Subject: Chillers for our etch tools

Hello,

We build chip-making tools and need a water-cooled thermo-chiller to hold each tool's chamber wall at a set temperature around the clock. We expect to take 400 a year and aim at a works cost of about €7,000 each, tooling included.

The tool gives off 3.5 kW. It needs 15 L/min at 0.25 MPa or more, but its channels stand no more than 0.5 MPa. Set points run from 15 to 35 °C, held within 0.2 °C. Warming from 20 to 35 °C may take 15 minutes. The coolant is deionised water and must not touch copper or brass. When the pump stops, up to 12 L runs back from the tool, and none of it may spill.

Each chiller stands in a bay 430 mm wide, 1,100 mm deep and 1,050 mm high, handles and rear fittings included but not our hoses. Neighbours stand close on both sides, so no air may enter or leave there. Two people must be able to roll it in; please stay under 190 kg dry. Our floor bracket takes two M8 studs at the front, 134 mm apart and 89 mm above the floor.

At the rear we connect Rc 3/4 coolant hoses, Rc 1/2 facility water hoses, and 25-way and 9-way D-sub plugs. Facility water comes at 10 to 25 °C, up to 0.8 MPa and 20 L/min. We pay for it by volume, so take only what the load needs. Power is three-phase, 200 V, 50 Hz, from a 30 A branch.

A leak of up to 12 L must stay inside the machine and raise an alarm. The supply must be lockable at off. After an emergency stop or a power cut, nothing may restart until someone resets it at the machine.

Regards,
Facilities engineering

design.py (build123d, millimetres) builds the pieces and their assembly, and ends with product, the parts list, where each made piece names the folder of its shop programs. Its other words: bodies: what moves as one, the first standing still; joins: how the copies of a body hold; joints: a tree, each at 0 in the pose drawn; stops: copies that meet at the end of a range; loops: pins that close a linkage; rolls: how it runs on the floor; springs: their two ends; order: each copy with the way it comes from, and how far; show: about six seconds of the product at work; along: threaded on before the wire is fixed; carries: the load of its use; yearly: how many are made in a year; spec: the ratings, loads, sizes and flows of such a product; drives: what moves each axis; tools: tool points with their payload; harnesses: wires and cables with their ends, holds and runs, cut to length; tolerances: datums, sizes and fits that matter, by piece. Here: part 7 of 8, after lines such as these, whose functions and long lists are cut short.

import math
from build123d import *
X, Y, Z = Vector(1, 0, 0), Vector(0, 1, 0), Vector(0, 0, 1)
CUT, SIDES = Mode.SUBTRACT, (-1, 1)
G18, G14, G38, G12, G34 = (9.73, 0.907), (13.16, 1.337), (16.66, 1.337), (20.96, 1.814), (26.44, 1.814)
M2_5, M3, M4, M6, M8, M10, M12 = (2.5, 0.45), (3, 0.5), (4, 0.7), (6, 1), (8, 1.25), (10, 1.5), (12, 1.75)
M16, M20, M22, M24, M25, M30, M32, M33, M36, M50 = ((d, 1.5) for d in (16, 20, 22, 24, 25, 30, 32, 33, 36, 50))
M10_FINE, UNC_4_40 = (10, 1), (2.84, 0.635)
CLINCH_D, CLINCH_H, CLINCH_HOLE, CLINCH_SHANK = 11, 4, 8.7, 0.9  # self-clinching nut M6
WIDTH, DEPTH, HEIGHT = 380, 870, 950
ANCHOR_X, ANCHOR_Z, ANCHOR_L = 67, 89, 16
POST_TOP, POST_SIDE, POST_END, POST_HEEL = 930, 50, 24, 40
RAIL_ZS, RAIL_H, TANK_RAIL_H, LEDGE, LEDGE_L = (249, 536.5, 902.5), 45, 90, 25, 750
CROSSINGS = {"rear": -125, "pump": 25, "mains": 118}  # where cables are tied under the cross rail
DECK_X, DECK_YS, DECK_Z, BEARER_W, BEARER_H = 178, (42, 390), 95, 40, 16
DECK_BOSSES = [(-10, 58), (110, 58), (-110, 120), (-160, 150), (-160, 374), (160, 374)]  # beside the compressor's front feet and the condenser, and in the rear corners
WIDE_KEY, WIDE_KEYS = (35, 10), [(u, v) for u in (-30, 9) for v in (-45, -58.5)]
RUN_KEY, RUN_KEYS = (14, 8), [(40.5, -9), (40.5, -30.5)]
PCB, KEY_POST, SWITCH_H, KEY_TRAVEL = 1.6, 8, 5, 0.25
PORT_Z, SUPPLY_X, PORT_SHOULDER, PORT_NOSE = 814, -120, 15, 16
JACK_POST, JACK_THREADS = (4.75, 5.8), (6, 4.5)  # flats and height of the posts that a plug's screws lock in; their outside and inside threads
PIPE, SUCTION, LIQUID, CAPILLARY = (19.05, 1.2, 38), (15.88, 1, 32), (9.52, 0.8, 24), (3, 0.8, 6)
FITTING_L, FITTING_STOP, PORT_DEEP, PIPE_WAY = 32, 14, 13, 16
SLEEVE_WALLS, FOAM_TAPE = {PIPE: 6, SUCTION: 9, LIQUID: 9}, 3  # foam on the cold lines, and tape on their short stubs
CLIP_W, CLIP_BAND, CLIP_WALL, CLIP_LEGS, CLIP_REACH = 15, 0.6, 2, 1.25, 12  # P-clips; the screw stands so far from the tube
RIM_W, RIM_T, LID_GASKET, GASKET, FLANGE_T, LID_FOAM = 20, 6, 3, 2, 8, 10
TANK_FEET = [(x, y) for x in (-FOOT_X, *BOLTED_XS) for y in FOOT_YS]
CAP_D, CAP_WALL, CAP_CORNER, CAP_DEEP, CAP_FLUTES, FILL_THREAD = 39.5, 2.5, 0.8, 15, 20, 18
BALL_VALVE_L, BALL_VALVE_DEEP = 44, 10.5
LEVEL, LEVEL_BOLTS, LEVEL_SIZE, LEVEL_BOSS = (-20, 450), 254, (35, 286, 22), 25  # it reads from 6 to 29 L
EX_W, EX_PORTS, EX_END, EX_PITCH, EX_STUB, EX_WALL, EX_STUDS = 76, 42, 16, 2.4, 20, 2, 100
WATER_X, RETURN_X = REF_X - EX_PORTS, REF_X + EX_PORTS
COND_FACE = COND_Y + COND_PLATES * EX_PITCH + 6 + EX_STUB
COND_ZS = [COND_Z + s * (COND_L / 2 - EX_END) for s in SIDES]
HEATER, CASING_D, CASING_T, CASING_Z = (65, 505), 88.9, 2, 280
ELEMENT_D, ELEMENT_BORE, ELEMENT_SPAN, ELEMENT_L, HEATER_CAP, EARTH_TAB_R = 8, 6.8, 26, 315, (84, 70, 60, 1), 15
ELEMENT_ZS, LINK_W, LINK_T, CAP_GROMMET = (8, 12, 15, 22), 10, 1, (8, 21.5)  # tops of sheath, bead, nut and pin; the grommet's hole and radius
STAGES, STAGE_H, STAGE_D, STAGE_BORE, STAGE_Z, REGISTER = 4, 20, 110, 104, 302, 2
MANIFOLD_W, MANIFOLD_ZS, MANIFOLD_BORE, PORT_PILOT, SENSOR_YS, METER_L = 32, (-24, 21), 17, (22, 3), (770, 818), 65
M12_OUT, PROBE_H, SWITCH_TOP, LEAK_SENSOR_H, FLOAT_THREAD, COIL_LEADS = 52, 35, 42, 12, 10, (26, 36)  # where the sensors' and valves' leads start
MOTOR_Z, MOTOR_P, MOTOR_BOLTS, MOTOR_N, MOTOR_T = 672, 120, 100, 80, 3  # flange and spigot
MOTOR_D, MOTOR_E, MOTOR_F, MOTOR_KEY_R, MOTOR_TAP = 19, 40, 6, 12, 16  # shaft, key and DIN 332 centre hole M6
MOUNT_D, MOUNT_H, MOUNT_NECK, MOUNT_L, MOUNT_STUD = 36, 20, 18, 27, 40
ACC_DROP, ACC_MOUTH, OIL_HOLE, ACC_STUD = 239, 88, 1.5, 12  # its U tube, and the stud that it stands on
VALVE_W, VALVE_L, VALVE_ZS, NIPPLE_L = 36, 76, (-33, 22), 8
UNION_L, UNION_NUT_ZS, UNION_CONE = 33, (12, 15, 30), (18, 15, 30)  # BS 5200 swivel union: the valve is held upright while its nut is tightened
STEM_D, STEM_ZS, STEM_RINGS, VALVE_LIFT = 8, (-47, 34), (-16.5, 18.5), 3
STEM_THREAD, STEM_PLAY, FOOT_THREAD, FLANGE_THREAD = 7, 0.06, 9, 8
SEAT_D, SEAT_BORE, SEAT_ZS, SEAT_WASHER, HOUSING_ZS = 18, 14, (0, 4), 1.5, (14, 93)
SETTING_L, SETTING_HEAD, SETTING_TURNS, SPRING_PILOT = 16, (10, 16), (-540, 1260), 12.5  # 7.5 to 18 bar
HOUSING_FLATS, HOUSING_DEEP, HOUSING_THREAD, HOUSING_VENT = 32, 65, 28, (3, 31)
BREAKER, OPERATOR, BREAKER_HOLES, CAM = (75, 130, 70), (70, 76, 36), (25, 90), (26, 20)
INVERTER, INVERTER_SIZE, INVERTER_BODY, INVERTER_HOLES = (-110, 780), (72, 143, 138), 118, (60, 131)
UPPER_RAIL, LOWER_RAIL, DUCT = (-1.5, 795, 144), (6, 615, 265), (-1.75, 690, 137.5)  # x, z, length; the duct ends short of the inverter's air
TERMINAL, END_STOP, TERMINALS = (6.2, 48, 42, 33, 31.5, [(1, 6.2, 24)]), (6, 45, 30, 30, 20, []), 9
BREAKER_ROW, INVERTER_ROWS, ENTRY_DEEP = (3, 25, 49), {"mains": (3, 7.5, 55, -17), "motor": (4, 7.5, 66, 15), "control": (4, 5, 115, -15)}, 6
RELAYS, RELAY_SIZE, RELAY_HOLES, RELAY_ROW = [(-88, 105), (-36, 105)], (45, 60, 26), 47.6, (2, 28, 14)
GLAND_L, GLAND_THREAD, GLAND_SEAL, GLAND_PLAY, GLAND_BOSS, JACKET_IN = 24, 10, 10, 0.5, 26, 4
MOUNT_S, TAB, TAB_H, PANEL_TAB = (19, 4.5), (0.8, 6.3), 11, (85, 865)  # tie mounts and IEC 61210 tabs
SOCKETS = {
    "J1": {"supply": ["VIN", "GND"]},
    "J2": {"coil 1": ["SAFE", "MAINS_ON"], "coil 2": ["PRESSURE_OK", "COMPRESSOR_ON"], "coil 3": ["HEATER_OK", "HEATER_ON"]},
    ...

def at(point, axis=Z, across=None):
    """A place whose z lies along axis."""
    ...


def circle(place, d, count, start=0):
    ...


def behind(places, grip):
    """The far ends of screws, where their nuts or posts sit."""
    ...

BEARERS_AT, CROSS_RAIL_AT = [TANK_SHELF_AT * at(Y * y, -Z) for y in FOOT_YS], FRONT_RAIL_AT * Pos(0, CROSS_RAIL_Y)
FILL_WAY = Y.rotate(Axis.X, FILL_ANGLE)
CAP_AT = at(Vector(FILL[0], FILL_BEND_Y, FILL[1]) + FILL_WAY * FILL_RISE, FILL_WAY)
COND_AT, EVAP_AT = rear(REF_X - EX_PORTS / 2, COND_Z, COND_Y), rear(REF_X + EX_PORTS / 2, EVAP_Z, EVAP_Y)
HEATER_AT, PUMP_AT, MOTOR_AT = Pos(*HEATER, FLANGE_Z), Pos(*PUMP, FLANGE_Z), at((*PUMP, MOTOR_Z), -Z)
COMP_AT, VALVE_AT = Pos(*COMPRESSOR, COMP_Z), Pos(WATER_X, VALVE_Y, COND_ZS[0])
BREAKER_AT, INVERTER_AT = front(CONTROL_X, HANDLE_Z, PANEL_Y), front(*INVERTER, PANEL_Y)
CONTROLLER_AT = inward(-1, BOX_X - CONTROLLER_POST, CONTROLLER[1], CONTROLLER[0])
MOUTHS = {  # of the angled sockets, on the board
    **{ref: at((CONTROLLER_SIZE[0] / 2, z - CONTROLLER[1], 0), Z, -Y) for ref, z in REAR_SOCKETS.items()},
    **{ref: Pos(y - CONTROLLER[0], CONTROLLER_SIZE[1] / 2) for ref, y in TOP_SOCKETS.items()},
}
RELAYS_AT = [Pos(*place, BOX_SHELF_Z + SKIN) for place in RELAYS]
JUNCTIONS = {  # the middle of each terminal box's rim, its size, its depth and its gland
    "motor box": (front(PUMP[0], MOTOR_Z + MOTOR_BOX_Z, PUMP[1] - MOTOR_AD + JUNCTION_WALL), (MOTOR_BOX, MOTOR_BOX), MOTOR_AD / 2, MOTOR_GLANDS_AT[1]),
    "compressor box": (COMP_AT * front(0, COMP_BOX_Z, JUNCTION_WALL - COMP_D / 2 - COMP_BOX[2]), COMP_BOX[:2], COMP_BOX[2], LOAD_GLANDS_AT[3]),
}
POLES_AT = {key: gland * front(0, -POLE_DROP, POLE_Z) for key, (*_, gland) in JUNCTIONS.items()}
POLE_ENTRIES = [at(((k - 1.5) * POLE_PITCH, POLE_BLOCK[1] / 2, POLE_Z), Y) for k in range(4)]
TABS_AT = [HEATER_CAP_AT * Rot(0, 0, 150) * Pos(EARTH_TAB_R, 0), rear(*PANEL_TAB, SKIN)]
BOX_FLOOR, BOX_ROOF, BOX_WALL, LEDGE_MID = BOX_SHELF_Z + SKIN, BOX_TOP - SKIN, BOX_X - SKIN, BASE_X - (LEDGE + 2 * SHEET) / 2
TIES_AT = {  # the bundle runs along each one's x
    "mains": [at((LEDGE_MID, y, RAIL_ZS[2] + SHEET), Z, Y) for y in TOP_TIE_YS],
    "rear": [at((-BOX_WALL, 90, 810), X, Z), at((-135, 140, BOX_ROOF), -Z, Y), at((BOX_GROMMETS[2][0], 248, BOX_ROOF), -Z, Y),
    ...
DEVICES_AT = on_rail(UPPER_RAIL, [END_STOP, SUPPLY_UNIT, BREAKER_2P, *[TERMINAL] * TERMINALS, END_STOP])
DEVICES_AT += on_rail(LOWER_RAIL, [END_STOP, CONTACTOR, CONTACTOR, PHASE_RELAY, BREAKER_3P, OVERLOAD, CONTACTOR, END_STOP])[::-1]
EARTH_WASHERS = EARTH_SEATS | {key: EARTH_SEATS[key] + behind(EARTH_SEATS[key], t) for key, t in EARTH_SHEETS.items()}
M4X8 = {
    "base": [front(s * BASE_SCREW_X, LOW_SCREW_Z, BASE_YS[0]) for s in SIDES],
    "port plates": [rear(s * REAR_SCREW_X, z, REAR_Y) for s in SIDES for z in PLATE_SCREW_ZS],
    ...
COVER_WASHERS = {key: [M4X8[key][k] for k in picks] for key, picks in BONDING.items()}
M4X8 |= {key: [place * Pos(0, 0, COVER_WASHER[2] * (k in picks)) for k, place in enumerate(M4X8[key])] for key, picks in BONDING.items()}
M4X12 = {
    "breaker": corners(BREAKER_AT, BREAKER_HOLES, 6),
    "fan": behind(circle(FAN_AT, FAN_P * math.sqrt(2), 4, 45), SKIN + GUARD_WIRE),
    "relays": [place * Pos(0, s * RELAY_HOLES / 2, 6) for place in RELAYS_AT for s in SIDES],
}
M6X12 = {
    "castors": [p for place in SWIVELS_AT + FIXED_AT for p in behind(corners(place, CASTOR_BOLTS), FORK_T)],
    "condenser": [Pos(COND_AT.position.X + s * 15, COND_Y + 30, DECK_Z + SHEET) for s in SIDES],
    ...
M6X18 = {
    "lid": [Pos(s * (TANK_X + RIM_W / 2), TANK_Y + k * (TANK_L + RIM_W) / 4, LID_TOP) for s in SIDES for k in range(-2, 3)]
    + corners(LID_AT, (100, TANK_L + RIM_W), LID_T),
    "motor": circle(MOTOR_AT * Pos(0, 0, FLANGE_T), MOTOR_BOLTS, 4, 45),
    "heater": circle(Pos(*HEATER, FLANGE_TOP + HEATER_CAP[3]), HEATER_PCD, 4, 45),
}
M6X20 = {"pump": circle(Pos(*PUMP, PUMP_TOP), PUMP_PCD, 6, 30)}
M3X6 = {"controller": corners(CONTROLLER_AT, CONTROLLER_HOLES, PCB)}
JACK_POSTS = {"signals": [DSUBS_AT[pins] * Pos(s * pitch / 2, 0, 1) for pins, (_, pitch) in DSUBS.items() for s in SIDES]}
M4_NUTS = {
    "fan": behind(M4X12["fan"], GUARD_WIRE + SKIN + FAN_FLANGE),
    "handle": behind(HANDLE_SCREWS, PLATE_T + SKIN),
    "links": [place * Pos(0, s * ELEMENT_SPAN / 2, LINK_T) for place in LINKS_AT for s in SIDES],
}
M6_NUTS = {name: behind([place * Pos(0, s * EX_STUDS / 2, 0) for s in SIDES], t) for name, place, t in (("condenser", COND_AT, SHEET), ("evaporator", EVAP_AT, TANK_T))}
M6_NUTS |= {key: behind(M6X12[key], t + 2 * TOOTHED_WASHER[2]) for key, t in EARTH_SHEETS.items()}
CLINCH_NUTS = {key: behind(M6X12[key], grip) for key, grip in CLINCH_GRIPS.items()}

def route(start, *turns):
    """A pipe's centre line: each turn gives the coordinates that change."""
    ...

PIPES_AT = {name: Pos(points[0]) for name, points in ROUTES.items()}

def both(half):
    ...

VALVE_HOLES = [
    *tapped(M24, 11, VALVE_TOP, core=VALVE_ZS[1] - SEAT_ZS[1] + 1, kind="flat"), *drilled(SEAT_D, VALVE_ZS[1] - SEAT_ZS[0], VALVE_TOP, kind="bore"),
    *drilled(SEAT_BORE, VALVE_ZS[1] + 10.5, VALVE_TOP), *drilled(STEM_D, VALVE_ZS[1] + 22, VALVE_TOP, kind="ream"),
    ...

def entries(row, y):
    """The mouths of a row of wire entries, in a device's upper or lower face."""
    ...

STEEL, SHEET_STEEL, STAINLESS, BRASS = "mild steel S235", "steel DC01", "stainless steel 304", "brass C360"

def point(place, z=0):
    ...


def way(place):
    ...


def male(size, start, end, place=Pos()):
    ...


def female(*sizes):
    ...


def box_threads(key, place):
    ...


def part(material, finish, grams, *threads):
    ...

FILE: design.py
MADE_THREADS = {
    "Fill neck": [male(M33, -FILL_THREAD, 0, PIPES_AT["fill"].inverse() * CAP_AT)],
    "Fill cap": [female(M33, -CAP_DEEP, 0)],
    "Valve body": [female(size, -deep, 0, mouth) for kind, size, deep, mouth in VALVE_HOLES if kind == "tap"],
    "Spring housing": [male(M24, HOUSING_ZS[0], VALVE_ZS[1]), female(M24, HOUSING_ZS[1] - HOUSING_THREAD, HOUSING_ZS[1])],
    "Setting screw": [male(M24, 0, SETTING_L)],
    "Fluid port": [male(M36, 0, PORT_NOSE), female(G34, 0, PORT_NOSE)],
    "Water port": [male(M30, 0, PORT_NOSE), female(G12, 0, PORT_NOSE)],
    "Valve stem": [male(M6, STEM_ZS[0] - STEM_THREAD, STEM_ZS[0])],
    "Bellows foot": [female(M6, STEM_ZS[0] - FOOT_THREAD, STEM_ZS[0])],
    "Bellows flange": [male(M16, VALVE_ZS[0], VALVE_ZS[0] + FLANGE_THREAD)],
}
STANDARD = {
    "Keypad screw": "ISO7045 M2.5x6", "Screw M3x6": "ISO7045 M3x6", "Screw M4x8": "ISO7045 M4x8", "Screw M4x12": "ISO7045 M4x12",
    "Nut M4": "ISO4032 M4", "Clinch nut": "CLINCH M6", "Mount nut": "ISO7040 M8", "Set screw M4": "ISO4026 M4x12", "Standoff M4": "STANDOFF M4x12",
    "Standoff M3": "STANDOFF M3x6", "Stem seal": "ORING 5.5x1.5",
}
STANDARD_STAINLESS = {
    "Bolt M6x12": "ISO4017 M6x12", "Bolt M6x18": "ISO4017 M6x18", "Bolt M6x20": "ISO4017 M6x20", "Tie bolt": "ISO4762 M6x100", "Nut M6": "ISO4032 M6",
    "Impeller nut": "ISO7040 M8", "Set screw M6": "ISO4026 M6x6", "Set screw M6x8": "ISO4026 M6x8", "Handle screw": "ISO10642 M4x12",
}
EPDM, ZINC, BRIGHT, RAIL_CASE = ("rubber EPDM", "black rubber"), (STEEL, "zinc steel"), ("stainless steel 316", "stainless steel"), ("PA6-GF30 V0", "light grey plastic")
FORK_STEEL = (STEEL, "#7a7a7a paint")
EX_STUD_THREADS = [male(M6, -12, 0, Pos(0, s * EX_STUDS / 2)) for s in SIDES]
COND_THREADS = [female(G12, -PORT_DEEP, 0, COND_AT.inverse() * at((WATER_X, COND_FACE, z), Y)) for z in COND_ZS]
UNITS = {
    "weld stud M8 x 16, ISO 13918 PT": {"Weld stud": part(*ZINC, 6, male(M8, 2, ANCHOR_L))},
    "weld stud M8 x 12, ISO 13918 PT": {"Accumulator stud": part(*ZINC, 5, male(M8, 2, ACC_STUD))},
    "weld stud M8 x 40, ISO 13918 PT": {"Mount stud": part(*ZINC, 14, male(M8, 2, MOUNT_STUD))},
    "tapped weld standoff M2.5 x 8": {"Weld standoff": part(*ZINC, 1, female(M2_5, 0, KEY_POST - 1))},
    "swivel castor, 50 x 28 nylon wheel, plate 46 x 76, 120 kg": {
        "Swivel castor plate": part(*FORK_STEEL, 110), "Swivel castor fork": part(*FORK_STEEL, 150), "Swivel castor wheel": part("PA6", "black plastic", 62)},
    "fixed castor, 50 x 28 nylon wheel, plate 46 x 76, 120 kg": {"Fixed castor fork": part(*FORK_STEEL, 190), "Fixed castor wheel": part("PA6", "black plastic", 62)},
    "taper screw plug DIN906 R3/8, steel, hexagon socket 8": {"Pan plug": part(*ZINC, 14, male(G38, -10, 0))},
    "optical leak sensor 24 V, in a glue-on PVC holder": {"Leak sensor": part("PVC", "blue plastic", 15)},
    "tact switch 6 x 6 x 5": {"Key switch": part("PA6", "black plastic", 0.25), "Switch plunger": part("PA6", "black plastic", 0.05)},
    "character LCD module 1604, 16 x 4, 87 x 60, 5 V": {"Display board": part("FR4", "green", 17), "Display screen": part("glass", "#4b4a48 plastic", 36)},
    "emergency stop button 22 mm, 40 mm low head, twist release, 2 NC": {
        "Emergency stop body": part("PA6", "black plastic", 14, male(M22, -10, 0)), "Emergency stop head": part("PA6", "#d8281e plastic", 14),
        "Emergency stop contacts": part("PA6", "grey plastic", 28), "Emergency stop nut": part("PA6", "grey plastic", 4, female(M22, 0, 6))},
    "panel refrigerant pressure gauge 50, bezel 60, 0 to 25 bar, brazing socket": {
        "Gauge case": part(STEEL, "black paint", 130, male(M50, -20, 0)), "Gauge dial": part("aluminium", "#cfcfcf paint", 2), "Gauge pointer": part("aluminium", "black paint", 0.2)},
    "ring nut M50 x 1.5": {"Gauge nut": part(*ZINC, 19, female(M50, 0, 6))},
    "liquid level gauge 254 mm centres, M12": {"Level gauge": part("PA6", "clear", 238, *(male(M12, -21, 0, Pos(0, s * LEVEL_BOLTS / 2)) for s in SIDES))},
    "stainless ball valve Rc 3/8, wing handle, DN 10": {
        "Drain valve": part(*BRIGHT, 90, *(female(G38, s * BALL_VALVE_L / 2, s * (BALL_VALVE_L / 2 - BALL_VALVE_DEEP)) for s in SIDES)),
        "Drain handle": part("stainless steel 316", "red paint", 35)},
    "reed float switch M10, stem 250, 24 V": {"Tank level switch": part(*BRIGHT, 70, male(M10, 0, FLOAT_THREAD)), "Tank float": part("PP", "white plastic", 8)},
    "reed float switch M10, stem 45, 24 V": {"Casing level switch": part(*BRIGHT, 30, male(M10, 0, FLOAT_THREAD)), "Casing float": part("PP", "white plastic", 8)},
    "nickel-brazed plate heat exchanger 76 x 206, 40 plates, weld sockets, 45 bar": {"Evaporator": part(*BRIGHT, 3000, *EX_STUD_THREADS)},
    "brazed plate heat exchanger 76 x 310, 30 plates, G1/2 and brazing sockets, 45 bar": {"Condenser": part(*BRIGHT, 3400, *EX_STUD_THREADS, *COND_THREADS)},
    "tubular heating element 200 V 1000 W, water, U 26 x 315": {
        "Heating element": part(*BRIGHT, 75), "Element filling": part("steatite", "white plastic", 45),
        "Element coil": part("nichrome", "steel", 45, *(male(M4, *ELEMENT_ZS[2:], Pos(0, y, FLANGE_T)) for y in both(ELEMENT_SPAN / 2)))},
    "safety temperature limiter 60 C, EN 14597, manual reset, stainless bulb 4 x 80 on a capillary with gland M8": {
        "Limiter case": part("steatite", "white plastic", 65, male(M10_FINE, 0, 9)), "Limiter nut": part("brass", "nickel", 3, female(M10_FINE, 0, 4)),
        "Limiter tube": {**part(*BRIGHT, 2.5), "flexible": True}, "Limiter gland": part(*BRIGHT, 7, male(M8, -FLANGE_T, 0)), "Limiter bulb": part(*BRIGHT, 5)},
    "stainless ball-lock tie 4.6": {"Bulb tie": {**part(*BRIGHT, 1), "flexible": True}},
    "thick washer DIN 7349, 8.4 x 21 x 4, stainless": {"Impeller washer": part(*BRIGHT, 9)},
    "shim rings DIN 988 12 x 18, stainless, a pack of 1 in steps of 0.1": {"Shaft shim": part(*BRIGHT, 1.1)},
    **{f"stainless spacer ring 6.4 x 10 x {high}": {f"{name} spacer": part(*BRIGHT, grams)} for name, high, grams in (("Lid", LID_GASKET, 1.1), ("Flange", GASKET, 0.7))},
    "snap ring without lugs for a bore of 22, SB 22, stainless": {"Bush ring": {**part("stainless spring steel 301", "stainless steel", 0.8), "flexible": True}},
    "slotted spring pin ISO 8752, 5 x 30, stainless": {"Coupling pin": part("stainless spring steel 301", "stainless steel", 3)},
    "slotted spring pin ISO 8752, 3 x 24, stainless": {"Interlock pin": part("stainless spring steel 301", "stainless steel", 0.8)},
    "slotted spring pin ISO 8752, 2 x 6, stainless": {"Lock pin": part("stainless spring steel 301", "stainless steel", 0.1)},
    "rotary shaft seal 35 x 52 x 7, rubber-covered, with a PTFE lip for dry running": {"Shaft seal": part("rubber NBR", "black rubber", 14)},
    "induction motor 200 V 3.4 A 0.75 kW, 2850 rpm, IEC frame 80 B14 with run-out class R, upright, locked drive-end bearing": {
        "Pump motor housing": part("aluminium", "grey paint", 8360, *(female(M6, -12, 0, place) for place in circle(Pos(), MOTOR_BOLTS, 4, 45)), *box_threads("motor box", MOTOR_AT)),
        "Pump motor terminals": part("bakelite", "black plastic", 35), "Pump motor lid": part("aluminium", "grey paint", 50),
        "Pump motor cowl": part(STEEL, "black paint", 285), "Pump motor shaft": part("steel C45", "steel", 855, female(M6, MOTOR_E - MOTOR_TAP, MOTOR_E))},
    "bite-ring tube fitting G1/2 x 19.05": {"Tube fitting": part(*BRIGHT, 115, male(G12, -12, 0))},
    "swivel union G1/2 male to G1/2 nut, 60 degree cone, BS 5200": {
        "Union tail": part("brass", "brass", 65, male(G12, -12, 0)), "Union nut": part("brass", "brass", 45, female(G12, *UNION_NUT_ZS[1:]))},
    "hexagon nipple G1/2, 60 degree cone": {"Hexagon nipple": part("brass", "brass", 60, male(G12, -12, 0), male(G12, NIPPLE_L, NIPPLE_L + 12))},
    "bonded seal G 1/2, 21.54 x 28.58 x 2.49, stainless and EPDM": {"Fitting seal": part(*BRIGHT, 4)},
    "bonded seal G 1/4, 13.74 x 20.57 x 2.03, stainless and EPDM": {"Sensor seal": part(*BRIGHT, 2)},
    "bonded seal M10, 10.7 x 16 x 1.5, stainless and EPDM": {"Float seal": part(*BRIGHT, 1)},
    "flat sealing ring DIN 7603 24 x 29 x 2, copper, for M24": {"Housing ring": part("copper", "copper", 3.5)},
    "flat sealing ring 13.2 x 18 x 1.5, copper, for G 1/4": {"Sensor ring": part("copper", "copper", 1.5)},
    "flat sealing ring DIN 7603 10 x 14 x 1, copper, for M10": {"Service ring": part("copper", "copper", 0.6)},
    "bore circlip DIN 472 24 x 1.2, groove 25.2 x 1.3, stainless": {"Circlip": {**part("stainless spring steel 301", "stainless steel", 1.5), "flexible": True}},
    **{f"P-clip {d} mm, band 15 x 0.6, rubber-lined steel, M6": {f"{name} clip": {**part(*ZINC, band), "flexible": True}, f"{name} clip liner": {**part(*EPDM, liner), "flexible": True}}
       for name, d, band, liner in (("Pipe", 19, 8, 2), ("Riser", 9.5, 5, 1), ("Capillary", 3, 3, 0.4), ("Accumulator", 104, 33, 18))},
    "slit self-sealing closed-cell pipe insulation 89 x 9, 260 long": {"Accumulator sleeve": part("foam", "#38383a foam", 40)},
    **{f"slit self-sealing closed-cell pipe insulation {stock[0]:.0f} x {SLEEVE_WALLS[stock]}, {length} long": {f"{name} sleeve": part("foam", "#38383a foam", grams)}
       for name, stock, length, grams in (("Suction", SUCTION, 690, 28), ("Intake", SUCTION, 630, 26), ("Expansion", LIQUID, 250, 8), ("Supply", PIPE, 90, 3), ("Return", PIPE, 135, 4))},
    **{f"self-adhesive closed-cell insulation tape 25 x {FOAM_TAPE}, {length} long": {f"{name} sleeve": part("foam", "#38383a foam", grams)}
       for name, length, grams in (("Inlet", 430, 2), ("Outlet", 60, 0.3), ("Stub", 160, 0.7))},

    "vortex flow meter G1/2, 4 to 40 L/min, 24 V": {"Flow meter": part(*BRIGHT, 330, male(G12, -12, 0), female(G12, METER_L - PORT_DEEP, METER_L))},
    "temperature probe Pt100, 3 x 20, G1/4": {"Temperature probe": part(*BRIGHT, 36, male(G14, -11, 0))},
    "pressure transmitter G1/4, 0 to 25 bar, 4-20 mA, M12": {"Pressure transmitter": part(*BRIGHT, 64, male(G14, -11, 0))},
    "bulkhead nut M36 x 1.5": {"Bulkhead nut M36": part("brass", "nickel", 55, female(M36, 0, 8))},
    "bulkhead nut M30 x 1.5": {"Bulkhead nut M30": part("brass", "nickel", 28, female(M30, 0, 8))},
    "hermetic scroll compressor R134a, motor 2.2 kW 200 V 2900 rpm, with mounts": {
        "Compressor shell": part(STEEL, "black paint", 8600, *box_threads("compressor box", COMP_AT)),
        "Compressor terminals": part("bakelite", "black plastic", 35), "Compressor lid": part(STEEL, "black paint", 85),
        "Compressor stator": part("electrical steel M400-50A", "copper", 11500),
        "Compressor frame": part("cast iron", "cast iron", 3900), "Fixed scroll": part("cast iron", "cast iron", 3700), "Orbiting scroll": part("cast iron", "steel", 1300),
        "Oldham ring": part("aluminium", "aluminium", 55), "Compressor crank": part("steel C45", "steel", 3900), "Compressor mount": part("rubber NR", "black rubber", 24)},
    "steel spacer tube 9.4 x 12 x 27": {"Mount sleeve": part(*ZINC, 9)},
    "large or penny washer ISO7093 M8, 24 x 2, zinc steel": {"Mount washer": part(*ZINC, 6)},
    "high-pressure switch G1/4, opens at 20 bar": {"Pressure switch": part("brass", "brass", 60, male(G14, -11, 0))},
    "screw-in temperature sensor NTC 10k, G1/8, -40 to 150 C, 45 bar": {"Thermistor": part("brass", "brass", 18, male(G18, -8, 0))},
    "refrigerant service valve 1/4 flare x G1/8, with cap": {"Service port": part("brass", "brass", 28, male(G18, -8, 0))},
    "filter drier, brazing sockets 9.52": {"Filter drier": part("copper", "copper", 330)},
    "copper brazing coupling 15.88, with a stop": {"Stub coupling": part("copper", "copper", 9)},
    "sight glass with moisture indicator, brazing tail and socket 9.52": {"Sight glass": part("brass", "brass", 105), "Sight pane": part("glass", "clear", 5)},
    "fusible plug G1/8, melts at 220 C": {"Fusible plug": part("brass", "brass", 16, male(G18, -8, 0))},
    "electronic expansion valve, stepper motor 12 V 0.26 A with clip-on coil and lead screw, 500 steps, brazing sockets 9.52": {
        "Expansion valve": part("brass", "brass", 120), "Valve needle": part(*BRIGHT, 22), "Valve coil": part("PBT-GF30", "black plastic", 110)},
    "DIN rail 35 x 7.5, 144 long": {"Upper DIN rail": part(*ZINC, 48)},
    "DIN rail 35 x 7.5, 265 long": {"Lower DIN rail": part(*ZINC, 97)},
    "slotted wiring duct 25 x 80": {"Wire duct": part("PVC", "grey plastic", 55)},
    "snap-on cover for wiring duct 25": {"Duct cover": part("PVC", "grey plastic", 12)},
    "rail end stop clip": {"End stop": part(*RAIL_CASE, 7)},
    "rail power supply 24 V 5 A 120 W": {"Power supply": part(*RAIL_CASE, 432)},
    "circuit breaker 2-pole C10 400 V": {"Control breaker": part(*RAIL_CASE, 136)},
    "circuit breaker 3-pole D16 400 V": {"Load breaker": part(*RAIL_CASE, 204)},
    "circuit breaker 3-pole 400 V with overload release 6.3 to 10 A": {"Overload breaker": part(*RAIL_CASE, 260)},
    "phase sequence and phase loss relay 200 to 240 V, contact 5 A": {"Phase relay": part(*RAIL_CASE, 60)},
    "contactor 3-pole 25 A, coil 24 V DC": {"Contactor": part(*RAIL_CASE, 254)},
    "rail terminal 4 mm2 32 A": {"Terminal": part(*RAIL_CASE, 9)},
    "protective earth terminal 4 mm2, with a foot that clamps the rail": {"Earth terminal": part(RAIL_CASE[0], "#9bc53d plastic", 13)},
    "earth-leakage breaker 3-pole 30 A 240 V, with rotary toggle mechanism": {"Main breaker": part("BMC", "dark grey plastic", 950), "Breaker cam": part("zinc", "zinc", 70)},
    "frequency inverter 0.75 kW, 230 V, 4.2 A, 72 x 143 x 138": {"Inverter sink": part("aluminium", "aluminium", 495), "Inverter housing": part("PC-ABS V0", "dark grey plastic", 605)},
    "finger-safe solid state relay 25 A 240 V AC, control 24 V DC, cage terminals": {"Solid state relay": part("PBT-GF30 V0", "white plastic", 103)},
    "axial fan 120 x 120 x 38 with brushless motor, 24 V 7 W, 185 m3/h": {"Fan frame": part("PBT-GF30", "black plastic", 115), "Fan rotor": part("PBT-GF30", "dark grey plastic", 125)},
    "rubber grommet, hole 25, bore 19": {"Grommet": part(*EPDM, 2)},
    "rubber grommet, hole 8, bore 5": {"Cap grommet": part(*EPDM, 0.4)},
    "self-adhesive foam strip 8 x 6, 360 long": {"Panel seal": part("foam", "black foam", 1.5)},
    "wire finger guard 120": {"Finger guard": part(STEEL, "chrome", 32)},
    "cable gland M20 x 1.5, cable 6 to 12 mm, nylon": {"Load gland": part("PA6", "light grey plastic", 8, male(M20, -GLAND_THREAD, 0))},
    "EMC cable gland M20 x 1.5, cable 6 to 12 mm, brass": {"Screen gland": part("brass", "nickel", 50, male(M20, -GLAND_THREAD, 0))},
    "cable gland M25 x 1.5, cable 11 to 17 mm, nylon": {"Mains gland": part("PA6", "light grey plastic", 13, male(M25, -GLAND_THREAD, 0))},
    "gland lock nut M20 x 1.5": {"Gland nut M20": part("brass", "nickel", 11, female(M20, 0, 5))},
    "gland lock nut M25 x 1.5": {"Gland nut M25": part("PA6", "light grey plastic", 3, female(M25, 0, 6))},
    "self-adhesive cable tie mount 19 x 19": {"Tie mount": part("PA6", "white plastic", 0.8)},
    "toothed lock washer DIN 6797 A 6.4 x 11 x 0.7, stainless": {"Toothed washer": part("stainless spring steel 301", "stainless steel", 0.3)},
    "toothed lock washer DIN 6797 A 4.3 x 8 x 0.5, stainless": {"Cover washer": part("stainless spring steel 301", "stainless steel", 0.1)},
    "weld-on tab 6.3 x 0.8, stainless": {"Earth tab": part(*BRIGHT, 0.8)},
    "cable gland M32 x 1.5, cable 11 to 21 mm, nylon": {"Power gland": part("PA6", "black plastic", 45, male(M32, -12, 0))},
    "gland lock nut M32 x 1.5": {"Gland nut": part("PA6", "black plastic", 5, female(M32, 0, 7))},
    "D-sub 25 panel socket": {"Contact socket": part(STEEL, "nickel", 8), "Contact insert": part("PBT-GF30", "black plastic", 7)},
    "D-sub 9 panel socket": {"Serial socket": part(STEEL, "nickel", 4.5), "Serial insert": part("PBT-GF30", "black plastic", 3)},
    "D-sub jack post, 4-40 UNC inside, M3 x 6 outside": {
        "Jack post": part("brass", "nickel", 1.1, male(M3, -JACK_THREADS[0], 0), female(UNC_4_40, JACK_POST[1] - JACK_THREADS[1], JACK_POST[1]))},
}
FASTENERS = {
    "Toothed washer": EARTH_WASHERS, "Cover washer": COVER_WASHERS, "Jack post": JACK_POSTS, "Screw M3x6": M3X6, "Screw M4x8": M4X8, "Screw M4x12": M4X12,
    "Bolt M6x12": M6X12, "Bolt M6x18": M6X18, "Bolt M6x20": M6X20, "Nut M4": M4_NUTS, "Nut M6": M6_NUTS,
}


def one(name):
    return name if name[0] == "@" or name.rpartition("-")[2].isdigit() else f"{name}-1"


def each(name, count, first=1):
    return [f"{name}-{k}" for k in range(first, first + count)]


def joined(how, piece, *others):
    return [[one(piece), one(other), how] for other in others]


def put(come, *names):
    """A step: from a direction, or along a list of moves."""
    step = {"put": [one(name) for name in names]}
    if come is None:
        return step
    return {**step, "path": come} if isinstance(come, list) else {**step, "from": list(come), "travel": 1000}


def opened(*names):
    """A step for what is spread and closed again round a pipe."""
    return {**put(None, *names), "in_place": "opened"}


def group(name, *steps):
    return {"group": name, "steps": list(steps)}


def fasten(what, lift=18, *aside):
    """The steps that put in the washers, screws and nuts which hold this. aside: further moves, in each one's own frame."""
    steps = {}
    for name, sets in FASTENERS.items():
        places = [(key, place) for key in sets for place in sets[key]]
        for k, (key, place) in enumerate(places, 1):
            if key == what:
                moves = [[round(v, 3) + 0 for v in (place * Pos(move)).position - place.position] for move in ((0, 0, lift), *aside)]
                steps.setdefault((name, str(moves)), {"put": [], "path": moves})["put"].append(f"{name}-{k}")
    return list(steps.values())


def mounts(run, first=0, last=None):
    """The copies of the tie mounts along this run."""
    keys = [key for key in TIES_AT for _ in TIES_AT[key]]
    return [f"Tie mount-{k}" for k, key in enumerate(keys, 1) if key == run][first:last]


def stick(*carriers, then=()):
    """The steps that press the tie mounts onto these pieces."""
    places = {name: place for run in TIES_AT for name, place in zip(mounts(run), TIES_AT[run])}
    return [put([[15 * v for v in way(places[name])], *then], name) for carrier in carriers for name in MOUNTS_ON[carrier]]


def with_nuts(carrier):
    """A sheet with its clinch nuts pressed in."""
    return f"@{one(carrier)} with nuts"


def clinch(carrier):
    """The steps that press them in."""
    return group(with_nuts(carrier)[1:], put(None, carrier), *(put([[15 * v for v in way(place)]], nut) for nut, sheet, place in CLINCHED if sheet == carrier))


def joint(name, kind, place, span=None, on="frame", **more):
    return {"name": name, "type": kind, "on": on, "moves": name, "at": point(place), "axis": way(place), **({"range": list(span)} if span else {}), **more}


KEY_CAPS = [*each("Wide key", len(WIDE_KEYS)), *each("Run key", len(RUN_KEYS)), "Cursor key-1"]
BODIES = {
    "frame": ["Base"],
    "pump": ["Pump motor shaft", "Pump coupling", "Coupling pin", "Set screw M6", "Set screw M6x8", "Pump shaft", *each("Impeller", STAGES), "Impeller washer", "Impeller nut"],
    "compressor": ["Compressor crank"], "oldham ring": ["Oldham ring"], "scroll": ["Orbiting scroll"],
    "expansion needle": ["Valve needle-1"], "hot gas needle": ["Valve needle-2"], "fan": ["Fan rotor"],
    "water valve": ["Valve stem", "Valve washer", *each("Stem seal", 2), "Spring plate", "Bellows foot"], "valve setting": ["Setting screw"],
    "tank float": ["Tank float"], "casing float": ["Casing float"],
    "breaker": ["Handle", "Grip insert", "Lock spring", "Handle collar", "Set screw M4", "Breaker shaft", "Interlock pin", "Breaker cam"], "lock": ["Lock plate", "Lock pin"],
    "emergency stop": ["Emergency stop head"], "gauge": ["Gauge pointer"],
    "fill cap": ["Fill cap", "Neck seal"], "drain": ["Drain handle"],
    **{f"key {k}": [cap, f"Switch plunger-{k}"] for k, cap in enumerate(KEY_CAPS, 1)},
    **{f"swivel {k}": [f"Swivel castor fork-{k}"] for k in (1, 2)},
    **{f"front wheel {k}": [f"Swivel castor wheel-{k}"] for k in (1, 2)},
    **{f"rear wheel {k}": [f"Fixed castor wheel-{k}"] for k in (1, 2)},
}
SIDE_FRAMES = {-1: (["Left post-1", "Right post-2"], ["Tank rail-1", "Side rail-1", "Left top rail"]), 1: (["Right post-1", "Left post-2"], ["Tank rail-2", "Side rail-2", "Right top rail"])}
SOLES = dict(zip([*each("Left post", 2), *each("Right post", 2)], each("Post sole", 4)))
HUNG = {-1: ["Pipe hanger", "Clip stay-1"], 1: ["Clip stay-2"]}  # under the lowest rails
TERMINAL_ROW = [*each("Terminal", 3), "Earth terminal-1", *each("Terminal", 3, 4), *each("Earth terminal", 2, 2)]
UPPER_ROW = ["End stop-1", "Power supply-1", "Control breaker-1", *TERMINAL_ROW, "End stop-2"]
LOWER_ROW = ["End stop-3", "Contactor-1", "Overload breaker-1", "Load breaker-1", "Phase relay-1", "Contactor-2", "Contactor-3", "End stop-4"]
ACROSS = (WIDTH + 20, 0, 0)
NUT_SHEETS = {  # the sheet that each clinch nut sits in
    "condenser": ["Deck"] * 2, "tank shelf": ["Tank rail-1"] * 2 + ["Tank rail-2"] * 2, "box shelf": ["Side rail-1"] * 2 + ["Side rail-2"] * 2,
    **dict.fromkeys(("front rail", "cross rail"), ["Left top rail", "Right top rail"]), "brace": ["Tank shelf"] * 2,
    "pipe clips": ["Pipe hanger"] * 2, "riser clips": ["Valve stand"] * 2, "stays": each("Clip stay", 2), "floor earth": ["Box shelf"],
}
CLINCHED = [(f"Clinch nut-{k}", *seat) for k, seat in enumerate((seat for key, places in CLINCH_NUTS.items() for seat in zip(NUT_SHEETS[key], places)), 1)]
MOUNTS_ON = {
    "Electrical box": [*mounts("rear", 0, 3), *mounts("gas", 0, 2), *mounts("tank", 0, 1), *mounts("floor"), *mounts("compressor"), *mounts("fan"), *mounts("panel"), *mounts("keypad")],
    "Right top rail": mounts("mains"), "Left top rail": mounts("rear", 3, 6), "Upper port plate": mounts("rear", 6), "Tank lid": mounts("tank", 1) + mounts("gas", 2),
    "Side rail-1": mounts("leak", 0, 4), "Right post-2": mounts("leak", 4), "Supply manifold": mounts("meter"),
}

ORDER = [
    put(None, "Base"), *map(clinch, dict.fromkeys(sheet for _, sheet, _ in CLINCHED)),
    put(Z, *each("Castor pad", 2), *each("Rear castor pad", 2)), put(-Y, "Pan front"), put(Y, "Pan rear"), put(Y, "Pan socket"), put(Z, "Anchor bar"),
    put(Z, "Deck bar", *each("Deck boss", len(DECK_BOSSES))), put(-Y, *each("Weld stud", 2)),
    group("deck", put(None, with_nuts("Deck")), put(Z, "Accumulator stud", *each("Mount stud", 4))), put(Z, "@deck"), *fasten("deck"),
    *(put(-Z, *(f"Swivel castor {name}-{k}" for name in ("plate", "fork", "wheel"))) for k in (1, 2)),
    *(put(-Z, f"Fixed castor fork-{k}", f"Fixed castor wheel-{k}") for k in (1, 2)), *fasten("castors"),
    put(Y, "Pan plug"), put(Z, "Leak sensor"),

    # The lower refrigerant circuit
    group("accumulator", put(None, "Accumulator top"), put(-Z, "Accumulator tube"), put(Z, "Accumulator stub"), put(-Z, "Accumulator shell"), put(-Z, "Accumulator bottom")),
    put(Z, "@accumulator"), put(Z, *each("Stub coupling", 2)),
    put(Z, "Compressor shell", "Compressor stator", "Compressor frame", "Fixed scroll", "Orbiting scroll", "Oldham ring", "Compressor crank", "Compressor terminals",
        *each("Compressor mount", 4)),
    put(Z, *each("Mount sleeve", 4)), put(Z, *each("Mount washer", 4)), put(Z, *each("Mount nut", 4)),
    group("bellows", put(None, "Bellows flange"), put(-Z, "Bellows"), put(-Z, "Bellows foot"), put(-Z, "Bellows cup")),
    group("stem", put(None, "Valve stem"), put(-Z, "Valve washer"), put(-Z, "Stem seal-1"), put(Z, "Stem seal-2")),
    group("water valve", put(None, "Valve body"), put(Z, "Valve seat"), put(-Z, "@bellows"), put(Z, "@stem"), put(Z, "Housing ring"), put(Z, "Spring housing"),
          put(Z, "Spring plate"), put(Z, "Valve spring"), put(Z, "Setting screw"), put(Z, "Circlip"), put(-Y, "Fitting seal-7"), put(-Y, "Hexagon nipple")),
    group("condenser", put(None, "Condenser"), put(Y, "Fitting seal-6"), put(Y, "Union tail", "Union nut"), put(Y, "@water valve"),
          put(Y, *each("Fitting seal", 2)), put(Y, *each("Tube fitting", 2))),
    put(Z, "Condenser bracket"), fasten("condenser")[0], put([[0, 15, 0], [0, 0, 400]], "@condenser"), fasten("condenser")[1],
    put(Y, "Condenser line", "Liquid line"), put(Z, "Filter drier"), put(Z, "Sight glass", "Sight pane"), put(Z, "Liquid riser"), put(Z, "Discharge line"),
    put(Z, "Discharge header"), put(-Y, "Gauge capillary"), put([[0, -7, 0], [-25, 0, 0], [0, 0, 40], [-200, 0, 0]], "Pilot capillary"),

    # The frame and the facility water pipes
    *(step for s, (posts, rails) in SIDE_FRAMES.items() for step in (
        group(f"side frame {s + 2}", put(None, with_nuts(rails[0])), *(put(-Z, with_nuts(name)) for name in HUNG[s]), put(-Y, posts[0]), put(Y, posts[1]),
              put(-Z, *map(SOLES.get, posts)), *(put(s * X, with_nuts(rail)) for rail in rails[1:])), put(Z, f"@side frame {s + 2}"))),
    *fasten("posts"), *fasten("base"), put([(0, 0, 10), (-10, 0, 0), (0, 0, 700)], "Intake line"),
    group("water inlet", put(None, "Water inlet pipe"), put(Y, "Water port-1"), opened("Pipe clip-1", "Pipe clip liner-1")), put(Y, "@water inlet"),
    group("water outlet", put(None, "Water outlet pipe"), put(Y, "Water port-2"), opened("Pipe clip-2", "Pipe clip liner-2")), put(Y, "@water outlet"), *fasten("pipe clips"),
    group("shelf", put(None, with_nuts("Tank shelf")), put(-Z, *each("Tank bearer", 2))), put([(0, 0, TANK_RAIL_H + BEARER_H), ACROSS], "@shelf"), *fasten("tank shelf", TANK_RAIL_H + 15, ACROSS),
    put([(0, 0, RAIL_H + CLINCH_H), (0, POST_SIDE, 0), ACROSS], with_nuts("Box shelf")), *fasten("box shelf", 60, ACROSS),
    put(Z, with_nuts("Valve stand")), *fasten("stand"), *fasten("header"),

    # The tank
    group("tank", put(None, "Tank trough"), put(-X, "Tank side-1"), put(X, "Tank side-2"), put(-Z, "Overflow pipe"), put(-Z, *each("Tank foot", len(TANK_FEET)), *each("Tank rib", 2)),
          put(Y, "Fill socket", "Drain nipple", *each("Level boss", 2)), put(Y, "Fill neck", "Drain pad"), put(Z, "Tank rim"), put(-Z, "Bottom insulation-1"), put(-Z, "Bottom insulation-2"),
          put(-X, "Side insulation-1"), put(X, "Side insulation-2"), put(-Y, "Front insulation"), put(Y, "Rear insulation"), put(Y, "Level gauge")),
    put(Z, "@tank"), *fasten("tank", 50, ACROSS), put(Z, *each("Lid gasket", 2)), put(Z, *each("Lid end gasket", 2)), put(Z, *each("Lid spacer", len(M6X18["lid"]))),
    group("evaporator", put(None, "Evaporator"), put(Y, "Return pipe"), put(Y, "Evaporator outlet"), put(Y, "Evaporator inlet"), put(-Y, "Evaporator hanger"), *fasten("evaporator")),
    group("lid", put(None, "Tank lid"), put(-Z, "Heater casing"), put(-Z, "Casing floor"), put(-Z, "@evaporator"), put(Y, "Transfer pipe"), put(-Z, "Float seal-1"),
          put(-Z, "Tank level switch", "Tank float")),
    put(Z, "@lid"), *fasten("lid"),

    # The upper refrigerant circuit
    group("suction", put(None, "Suction line"), put(-X, "Suction header")), put(Z, "@suction"), put(Z, "Hot gas riser"),
    group("valves", put(None, "Injection tee"), put(-Y, "Expansion line"), put(X, "Hot gas line"), *(put(-Y, f"Expansion valve-{k}", f"Valve needle-{k}") for k in (1, 2))),
    put(Z, "@valves"), put(Z, *each("Valve coil", 2)), *(opened(f"Riser clip-{k}", f"Riser clip liner-{k}") for k in (1, 2)), *fasten("riser clips"),
    put([(0, 0, 6), ACROSS], "Lid insulation"), put([(0, 0, 6), (-200, 0, 0)], "Lid edge insulation"),  # after the last braze
    *(put([[0, 0, 60], [-200, 0, 0]], name) for name in ("Sensor ring-2", "Pressure transmitter-1", "Sensor ring-1", "Pressure switch")),
    *(put([[0, 0, 18], [-200, 0, 0]], name) for name in ("Service ring-5", "Thermistor-2")), put(-X, "Service ring-1"), put(-X, "Service port-1"),
    *(put([[0, -15, 0], [-200, 0, 0]], name) for name in ("Sensor ring-3", "Pressure transmitter-2")),
    *(put([(0, 0, 15), (0, 20, 0), ACROSS], name) for name in ("Service ring-3", "Fusible plug")),
    *(put([(0, 60, 0), (-200, 0, 0)], name) for name in ("Service ring-4", "Thermistor-1")), put(-X, "Service ring-2"), put(-X, "Service port-2"),
    *(opened(f"{line} sleeve") for line in ("Suction", "Intake", "Expansion", "Accumulator")), {**put(None, "Inlet sleeve", "Outlet sleeve", *each("Stub sleeve", 2)), "in_place": "wound"},
    *(opened(f"{name} clip", f"{name} clip liner") for name in ("Capillary", "Accumulator")), *fasten("stays", 13, (0, 2 * CLIP_REACH, 0), (0, 0, -100)),

    # Heater, pump and coolant lines
    group("heater", put(None, "Heater flange"), *(put(-Z, f"Heating element-{k}", f"Element filling-{k}", f"Element coil-{k}") for k in (1, 2, 3)),
          put(Z, "Earth tab-1"), put(-Y, "Limiter bracket"), put(-Z, "Float seal-2"), put(-Z, "Casing level switch", "Casing float"),
          put(-Y, "Limiter bulb"), put(Z, "Limiter gland"), put(-X, "Limiter case"), put(X, "Limiter nut"),  # the bulb goes down through the gland's hole, on its tube
          {**put(None, "Limiter tube"), "in_place": "threaded"}, {**put(None, *each("Bulb tie", 2)), "in_place": "tied"},
          put(Z, *each("Heater link", 3)), *fasten("links")),
    put(Z, "Heater gasket"), put(Z, *each("Flange spacer", 4)), put(Z, "@heater"),
    group("rotor", put(None, "Pump motor housing", "Pump motor cowl", "Pump motor shaft", "Pump motor terminals"),
          put(-Z, "Pump coupling"), put(-Z, "Pump shaft"), put(X, "Coupling pin"), put(-Y, "Set screw M6"), put(X, "Set screw M6x8")),
    *(group(f"stage {k}", put(None, f"Stage casing-{k}"), put(-Z, f"Guide disc-{k}")) for k in range(1, STAGES + 1)), group("inlet", put(None, "Inlet plate"), put(-Z, "Pump strainer")),
    group("riser", put(None, "Pump outlet"), put(-Z, "Pump riser")),
    group("pump", put(None, "Pump plate"), put(Z, "Pump lantern"), put(-Z, "Pump column"), put(-Z, "Pump head"), put(Z, "@riser"), put(Z, "Motor ring"),
          put(-Z, "Pump bush"), put(-Z, "Bush ring"), put(Z, "Shaft seal"), put(Z, "@rotor"), *fasten("motor", 20, (100, 0, 0)), put(-Z, "Shaft shim"),
          *(put(-Z, name) for k in range(1, STAGES + 1) for name in (f"@stage {k}", f"Impeller-{k}")),
          put(-Z, "Impeller washer"), put(-Z, "Impeller nut"), put(-Z, "@inlet"), put(-Z, *each("Tie bolt", 4))),
    put(Z, "Pump gasket"), put(Z, *each("Flange spacer", 6, 5)), put(Z, "@pump"), *fasten("pump", 24), put(-X, "Fitting seal-3"), put(-X, "Tube fitting-3"), put(-X, "Supply pipe"),
    opened("Supply sleeve"), put(Z, "Return sleeve"),
    group("supply", put(None, "Supply manifold"), put(Y, "Fluid port-1"), *(put(-Z, name) for name in ("Fitting seal-8", "Flow meter", "Fitting seal-4", "Tube fitting-4")),
          put(Z, *each("Sensor seal", 2)), put(Z, "Pressure transmitter-3", "Temperature probe-1")),
    group("return", put(None, "Return manifold"), put(Y, "Fluid port-2"), put(-Z, "Fitting seal-5"), put(-Z, "Tube fitting-5"), put(Z, "Sensor seal-3"), put(Z, "Temperature probe-2")),
    put(Z, "@supply"), put(Z, "@return"), put(Y, "Lower port plate", "Upper port plate"), *fasten("port plates"), *fasten("brace", 23, ACROSS),
    put(Y, *each("Bulkhead nut M30", 2), *each("Bulkhead nut M36", 2)),
    put(Y, "Power gland", "Contact socket", "Contact insert", "Serial socket", "Serial insert"), put([[0, -15, 0], [0, 0, 100]], "Gland nut"), *fasten("signals"),

    # Electrics
    group("switchgear", put(None, "Mounting plate"), put(-Y, "Upper DIN rail", "Lower DIN rail", "Wire duct"), *fasten("rails"),
          *(put(X, name) for name in UPPER_ROW), *(put(-X, name) for name in LOWER_ROW),
          put(-Y, "Main breaker", "Breaker cam"), *fasten("breaker"), put(-Y, "Inverter sink", "Inverter housing"), *fasten("inverter")),
    group("stop", put(None, "Stop bracket"), put(-Y, "Stop guard"), put(-Y, "Emergency stop body", "Emergency stop head"), put(Y, "Emergency stop nut"), put(Y, "Emergency stop contacts")),
    group("box", put(None, "Electrical box"), put(Y, *each("Standoff M4", 4)), put(-X, *each("Standoff M3", 4)), put(Y, *each("Grommet", 3)),
          put(Y, "Screen gland-1", "Load gland-1", "Mains gland"), put(-Y, *each("Gland nut M20", 2), "Gland nut M25"), put(-Y, "@switchgear"), *fasten("panel"), *fasten("box earth", 13),
          put([[20, 0, 0], [0, -200, 0]], "Controller board"), *fasten("controller"), put(-Y, "Fan frame", "Fan rotor"), put(Z, "Finger guard"), *fasten("fan", 13, (20, 0, 0)),
          put(-Y, "Interlock bracket"), *fasten("interlock"), put(-Y, "@stop"), *fasten("stop"), *stick("Electrical box")),
    put(-Y, "@box"), *fasten("box"), put(-Y, "Left cheek", "Right cheek"), *fasten("box sides", 13, (200, 0, 0)), *fasten("stop arm", 110, (200, 0, 0)),
    *fasten("cheeks"), put(-Y, *each("Panel seal", 2)), put([[0, 0, 10], [0, -200, 0]], *each("Solid state relay", 2)), *fasten("relays", 35, (0, -200, 0)),
    put([[0, 0, -15], [0, -200, 0]], "Load gland-3"), put([[0, 0, 35], [0, -200, 0]], "Gland nut M20-4", "Load gland-4"), *fasten("floor earth", 18, (0, -200, 0)), *fasten("frame earth"),
    *stick("Right top rail", "Left top rail", "Upper port plate", "Tank lid", "Supply manifold"), *stick("Side rail-1", then=[[0, 0, RAIL_H], [-100, 0, 0]]),
    *stick("Right post-2", then=[[0, -POST_SIDE, 0], [0, 0, 25], [-100, 0, 0]]),
    put(Z, "Cross rail"), *fasten("cross rail"), put(Z, "Screen gland-2"),
    put([[0, -30, 0]], "Pump motor lid"), *fasten("motor box"), put(-Y, "Compressor lid"), *fasten("compressor box"),
    group("heater cap", put(None, "Heater cap"), put(Z, "Cap grommet", "Load gland-2"), put(-Z, "Gland nut M20-3")), put([[0, 0, 45]], "@heater cap"), *fasten("heater"),
    put([[0, -12, 0], [20, 0, 0], [0, -70, 0], [0, 0, 45], [0, -200, 0]], "Duct cover"),
    group("gauge", put(None, "Gauge bracket"), put(-Y, "Gauge case", "Gauge dial", "Gauge pointer"), put(Y, "Gauge nut")), put(-Y, "@gauge"), *fasten("gauge"),
    group("front rail", put(None, "Front rail"), put(-Z, "Roof strip")), put([[0, 0, RAIL_H + 10]], "@front rail"), *fasten("front rail"), *fasten("box roof", 13, (0, 100, 0)),

    # Covers
    group("rear", put(None, "Rear panel"), put(-Y, "Rear stiffener"), put(-Y, "Splash plate")),
    put(Y, "Drain valve", "Drain handle"), put(Y, "@rear"), *fasten("rear"),
    group("cap", put(None, "Fill cap"), put(-FILL_WAY, "Neck seal")), put(FILL_WAY, "@cap"),
    group("left side", put(None, "Left panel"), put(X, "Side lip-1")), group("right side", put(None, "Right panel"), put(-X, "Side lip-2")),
    put(-X, "@left side"), put(X, "@right side"), *fasten("sides"), put(-X, "Pull-1"), put(X, "Pull-2"),
    group("lower front", put(None, "Lower front panel"), put(Y, "Front lip")), put(-Y, "@lower front"), *fasten("lower"), *fasten("seam"),
    group("keys", put(None, "Key board"), *(put(-Y, f"Key switch-{k}", f"Switch plunger-{k}") for k, _ in enumerate(KEY_CAPS, 1))),
    group("bolt", put(None, "Lock plate"), put(-Z, "Lock pin")), group("grip", put(None, "Handle"), put(-Z, "@bolt"), put(-Z, "Lock spring"), put(-Z, "Grip insert")),
    group("shaft", put(None, "Breaker shaft"), put(X, "Interlock pin")),
    group("front", put(None, "Upper front panel"), put(Y, *each("Weld standoff", 8), "Earth tab-2"), put(-Y, "Keypad film"), put(Y, "Display window", *each("Lamp lens", 3)),
          put(Y, *KEY_CAPS), put(Y, "@keys"), put(Y, "Display board", "Display screen"), put(Y, *each("Keypad screw", 8)),
          put(-Y, "Handle plate"), put(-Y, *each("Handle screw", 4)), *fasten("handle"), put(-Y, "@grip"), put(Y, "Handle collar"), put(Y, "@shaft"),
          put([[-15, 0, 0], [0, 200, 0]], "Set screw M4")),
    put(-Y, "@front"), *fasten("upper"), put(Z, "Top cover"), *fasten("top"),
]


# ---------------------------------------------------------------- the wiring

PHASES, CORES, EARTH = ("L1", "L2", "L3"), ("brown", "black", "grey", "green-yellow"), "green-yellow"
SIGNAL_CORES = ("brown", "blue", "black", "white", "grey", "pink", "red", "violet", "green", "yellow")
LOW_LANE, HIGH_LANE, FLOOR_LANE, RISER_LANE = DUCT[1] - 5.5, DUCT[1] + 5.5, BOX_FLOOR + 6, -126  # where wires run along the duct, and under and beside the lower rail
DEVICES = dict(zip(UPPER_ROW + LOWER_ROW, DEVICES_AT))
TOP, BOTTOM = 1, -1
PAIRS = {"float": ("JST SM 2", at((150, 590, 634), Y)), "guard": ("JST SM 3", at((25, 432, 670), Z))}  # inline plugs, so that the level switch and the heater come out
DRESSED, DUCTED, SLEEVED, TIED = {"dressed": True}, {"dressed": True, "in": "Wire duct-1"}, {"cover": "sleeve"}, {"cover": "ties"}

# Each harness's free lengths, from end or hold to the next, in the order of its runs
CUTS = {
    "Mains cable": [6, 142, 126, 126, 148, 101, 33, 72, 107], "Main feed": [34], "Control feed": [174], "Supply feed": [102], "Load feed": [71], "Load bridge": [75],
    "Compressor feed": [151], "Phase feed": [71], "Heater feed": [149], "Inverter feed": [75], "Motor feed": [215], "Relay feed": [34, 53, 85],
    "Heater riser": [378, 75, 85, 120], "Pump cable": [28, 33, 270, 101, 33, 66], "Heater cable": [64, 33, 310, 33, 37, 37, 37, 36],
    "Compressor cable": [28, 33, 128, 33, 100, 80, 92], "Supply earth": [65], "Rail earth": [100], "Frame earth": [115], "Control earth": [219], "Panel earth": [105, 150], "Controller feed": [169],
    "Coil harness": [75, 45, 31, 159, 29, 26, 26], "Stop harness": [80, 148, 150, 50, 41], "Inverter leads": [72], "Fan leads": [140, 140, 72], "Keypad cable": [125, 150],
    "Display leads": [95], "Refrigeration harness": [85, 64, 110, 110, 115, 100, 140, 150, 141, 160, 115, 107, 78], "Float leads": [55], "Guard leads": [118, 60, 65],
    "Tank harness": [85, 64, 140, 127, 95, 105, 95, 30, 60, 135, 131, 131, 131, 115, 141, 141, 135],
    "Rear harness": [90, 92, 110, 113, 148, 146, 126, 126, 120, 131, 148, 135, 135, 100, 110, 140, 71, 145],
}


def along(place):
    return [round(v, 6) + 0 for v in place.x_axis.direction]


def end(copy, by, *mouths, **more):
    """Wires leave each mouth along its z; its x is the row."""
    middle = Pos(sum((mouth.position for mouth in mouths), Vector()) / len(mouths))
    pins = {"pins": {str(k): point(mouth) for k, mouth in enumerate(mouths, 1)}} if mouths[1:] else {}
    return {"on": one(copy), "by": by, "at": point(middle), "out": way(mouths[0]), "row": along(mouths[0]), **pins, **more}


def ferrules(copy, place, row, y, poles=None):
    mouths = [place * mouth for mouth in entries(row, y)]
    return end(copy, "ferrule", *(mouths[k] for k in poles or range(row[0])))


def on_device(copy, side, row=0, poles=None):
    size, place = DEVICES[one(copy)]
    return ferrules(copy, place, size[5][row], side * size[1] / 2, poles)


def on_terminals(first, count, side):
    row = TERMINAL_ROW[first - 1:][:count]
    return end(row[(count - 1) // 2], "ferrule", *(DEVICES[name][1] * entries(TERMINAL[5][0], side * TERMINAL[1] / 2)[0] for name in row))


def on_breaker(side):
    return ferrules("Main breaker", BREAKER_AT, BREAKER_ROW, side * BREAKER[1] / 2)


def on_inverter(row):
    return ferrules("Inverter housing", INVERTER_AT, INVERTER_ROWS[row], -INVERTER_BODY / 2)


def on_relay(k, side, poles=None):
    return ferrules(f"Solid state relay-{k}", RELAYS_AT[k - 1], RELAY_ROW, side * RELAY_SIZE[1] / 2, poles)


def on_board(ref, name="Controller board-1"):
    angled = {"out": way(CONTROLLER_AT * MOUTHS[ref] * at((0, 0, 0), Y))} if ref in MOUTHS and name.startswith("Controller") else {}
    return {"board": name, "ref": ref, **angled}


def earth_lug(key, k, out, under=M6X12):
    """A ring under an earth bolt's head, or under its nut."""
    bolts, seat = sum(M6X12.values(), []), under[key][k]
    return end(f"Bolt M6x12-{bolts.index(M6X12[key][k]) + 1}", "ring M6", at(seat.position, out, seat.z_axis.direction))


def on_tab(k):
    return end(f"Earth tab-{k}", "spade 6.3", TABS_AT[k - 1] * Pos(0, 0, TAB_H - 6))


def on_link(k):
    seat = M4_NUTS["links"][2 * k - 2].position
    return end(f"Heater link-{k}", "ring M4", at(seat, (Vector(*HEATER, seat.Z) - seat).normalized(), Z))


def own_lead(copy, place, z):
    return end(copy, "lead", place * Pos(0, 0, z))


def in_terminal_box(copy, key):
    return {"motor": end(copy, "ferrule", *(POLES_AT[key] * entry for entry in POLE_ENTRIES)), "entry": stripped(JUNCTIONS[key][3])}


def m12(copy, place, **more):
    return end(copy, "M12 4", place * Pos(0, 0, M12_OUT), **more)


def inline(use, side, **more):
    """One half of a pair: the harness's (1) or the unit's (-1)."""
    by, place = PAIRS[use]
    return {"by": by, "at": point(place), "out": [0 - side * v for v in way(place)], "row": along(place), **more}


def gripped(gland, place, reach=GLAND_L):
    return {"by": one(gland), "at": point(place, reach - GLAND_SEAL / 2), "along": way(place)}


def stripped(place):
    """Where the jacket ends, clear of a gland's inner edge."""
    return {"by": "strip", "at": point(place, -GLAND_THREAD - JACKET_IN), "along": way(behind([place], 0)[0])}


def ties(run, *bundles):
    """The holds on a run's mounts, for bundles of these diameters."""
    return {f"{run} {k}": {"tie": name, "at": point(place, MOUNT_S[1] + d / 2), "along": along(place)} for k, (name, place, d) in enumerate(zip(mounts(run), TIES_AT[run], bundles), 1)}


def crossing(run, d):
    return {"cross rail": {"tie": "Cross rail-1", "at": point(CROSS_RAIL_AT * Pos(CROSSINGS[run], 0), -d / 2), "along": list(Y)}}


def fork(x, y, z, direction):
    return {"at": [x, y, z], "along": list(direction)}


def harness(name, after, ends, runs, holds=None, wires=(), cables=()):
    """A run lists its ends, holds and points, and last a dict of further words if it has any."""
    cuts, laid = iter(CUTS.get(name, ())), []
    for run in runs:
        *stops, last = (item for item in run if not isinstance(item, dict))
        via = [word for stop in stops for word in ((stop, next(cuts, 0)) if isinstance(stop, str) else ([round(v, 1) for v in stop],))]
        laid.append({"via": [*via, last], **(run[-1] if isinstance(run[-1], dict) else {})})
    return {"name": name, "after": one(after), "ends": ends, "holds": holds or {}, "runs": laid, "wires": list(wires), "cables": list(cables)}


def link(name, first, last, nets, mm2, amps, *turns, after="@stop", colour="black", words=DRESSED):
    """Single wires from one device to the next."""
    wires = [[net, f"a.{k}", f"b.{k}", f"{mm2} mm2 {EARTH if net == 'PE' else colour}", amps * (net != "PE")] for k, net in enumerate(nets, 1)]
    return harness(name, after, {"a": first, "b": last}, [["a", *route(first["at"], *turns)[1:], "b", words]], wires=wires)


def three(circuit):
    return [f"{circuit}{phase}" for phase in PHASES]


def power_cable(kind, gland, first, last, circuit, amps):
    cores = [[net, str(k), str(k), colour, amps * (net != "PE")] for k, (net, colour) in enumerate(zip([*three(circuit), "PE"], CORES), 1)]
    return {"kind": kind, "d": gland[2], "from": first, "to": last, "cores": cores}


def tails(strip, circuit, size, amps, *pins):
    """A power cable's cores, from the end of its jacket."""
    return [[net, f"{strip}.{k}", pin, f"{size} mm2 {colour}", amps * (net != "PE")] for k, (net, colour, pin) in enumerate(zip([*three(circuit), "PE"], CORES, pins), 1)]


def x_of(copy):
    return DEVICES[one(copy)][1].position.X


def pins_of(ref, use):
    uses = [name for name, nets in SOCKETS[ref].items() for _ in nets]
    return [k for k, name in enumerate(uses, 1) if name == use]


def cores(ref, use, pins=None):
    """Net, the socket's pin, the far pin and colour of each wire to what this socket serves."""
    return zip(SOCKETS[ref][use], pins_of(ref, use), pins or range(1, 11), SIGNAL_CORES)


def leads(ref, use, size, amps):
    return [[net, f"{ref}.{near}", f"{use}.{far}", f"{size} {colour}", amps] for net, near, far, colour in cores(ref, use)]


def cord(ref, use, kind, pins=None):
    return {"kind": kind, "from": ref, "to": use, "cores": [[net, str(near), str(far), colour, 0.05] for net, near, far, colour in cores(ref, use, pins)]}
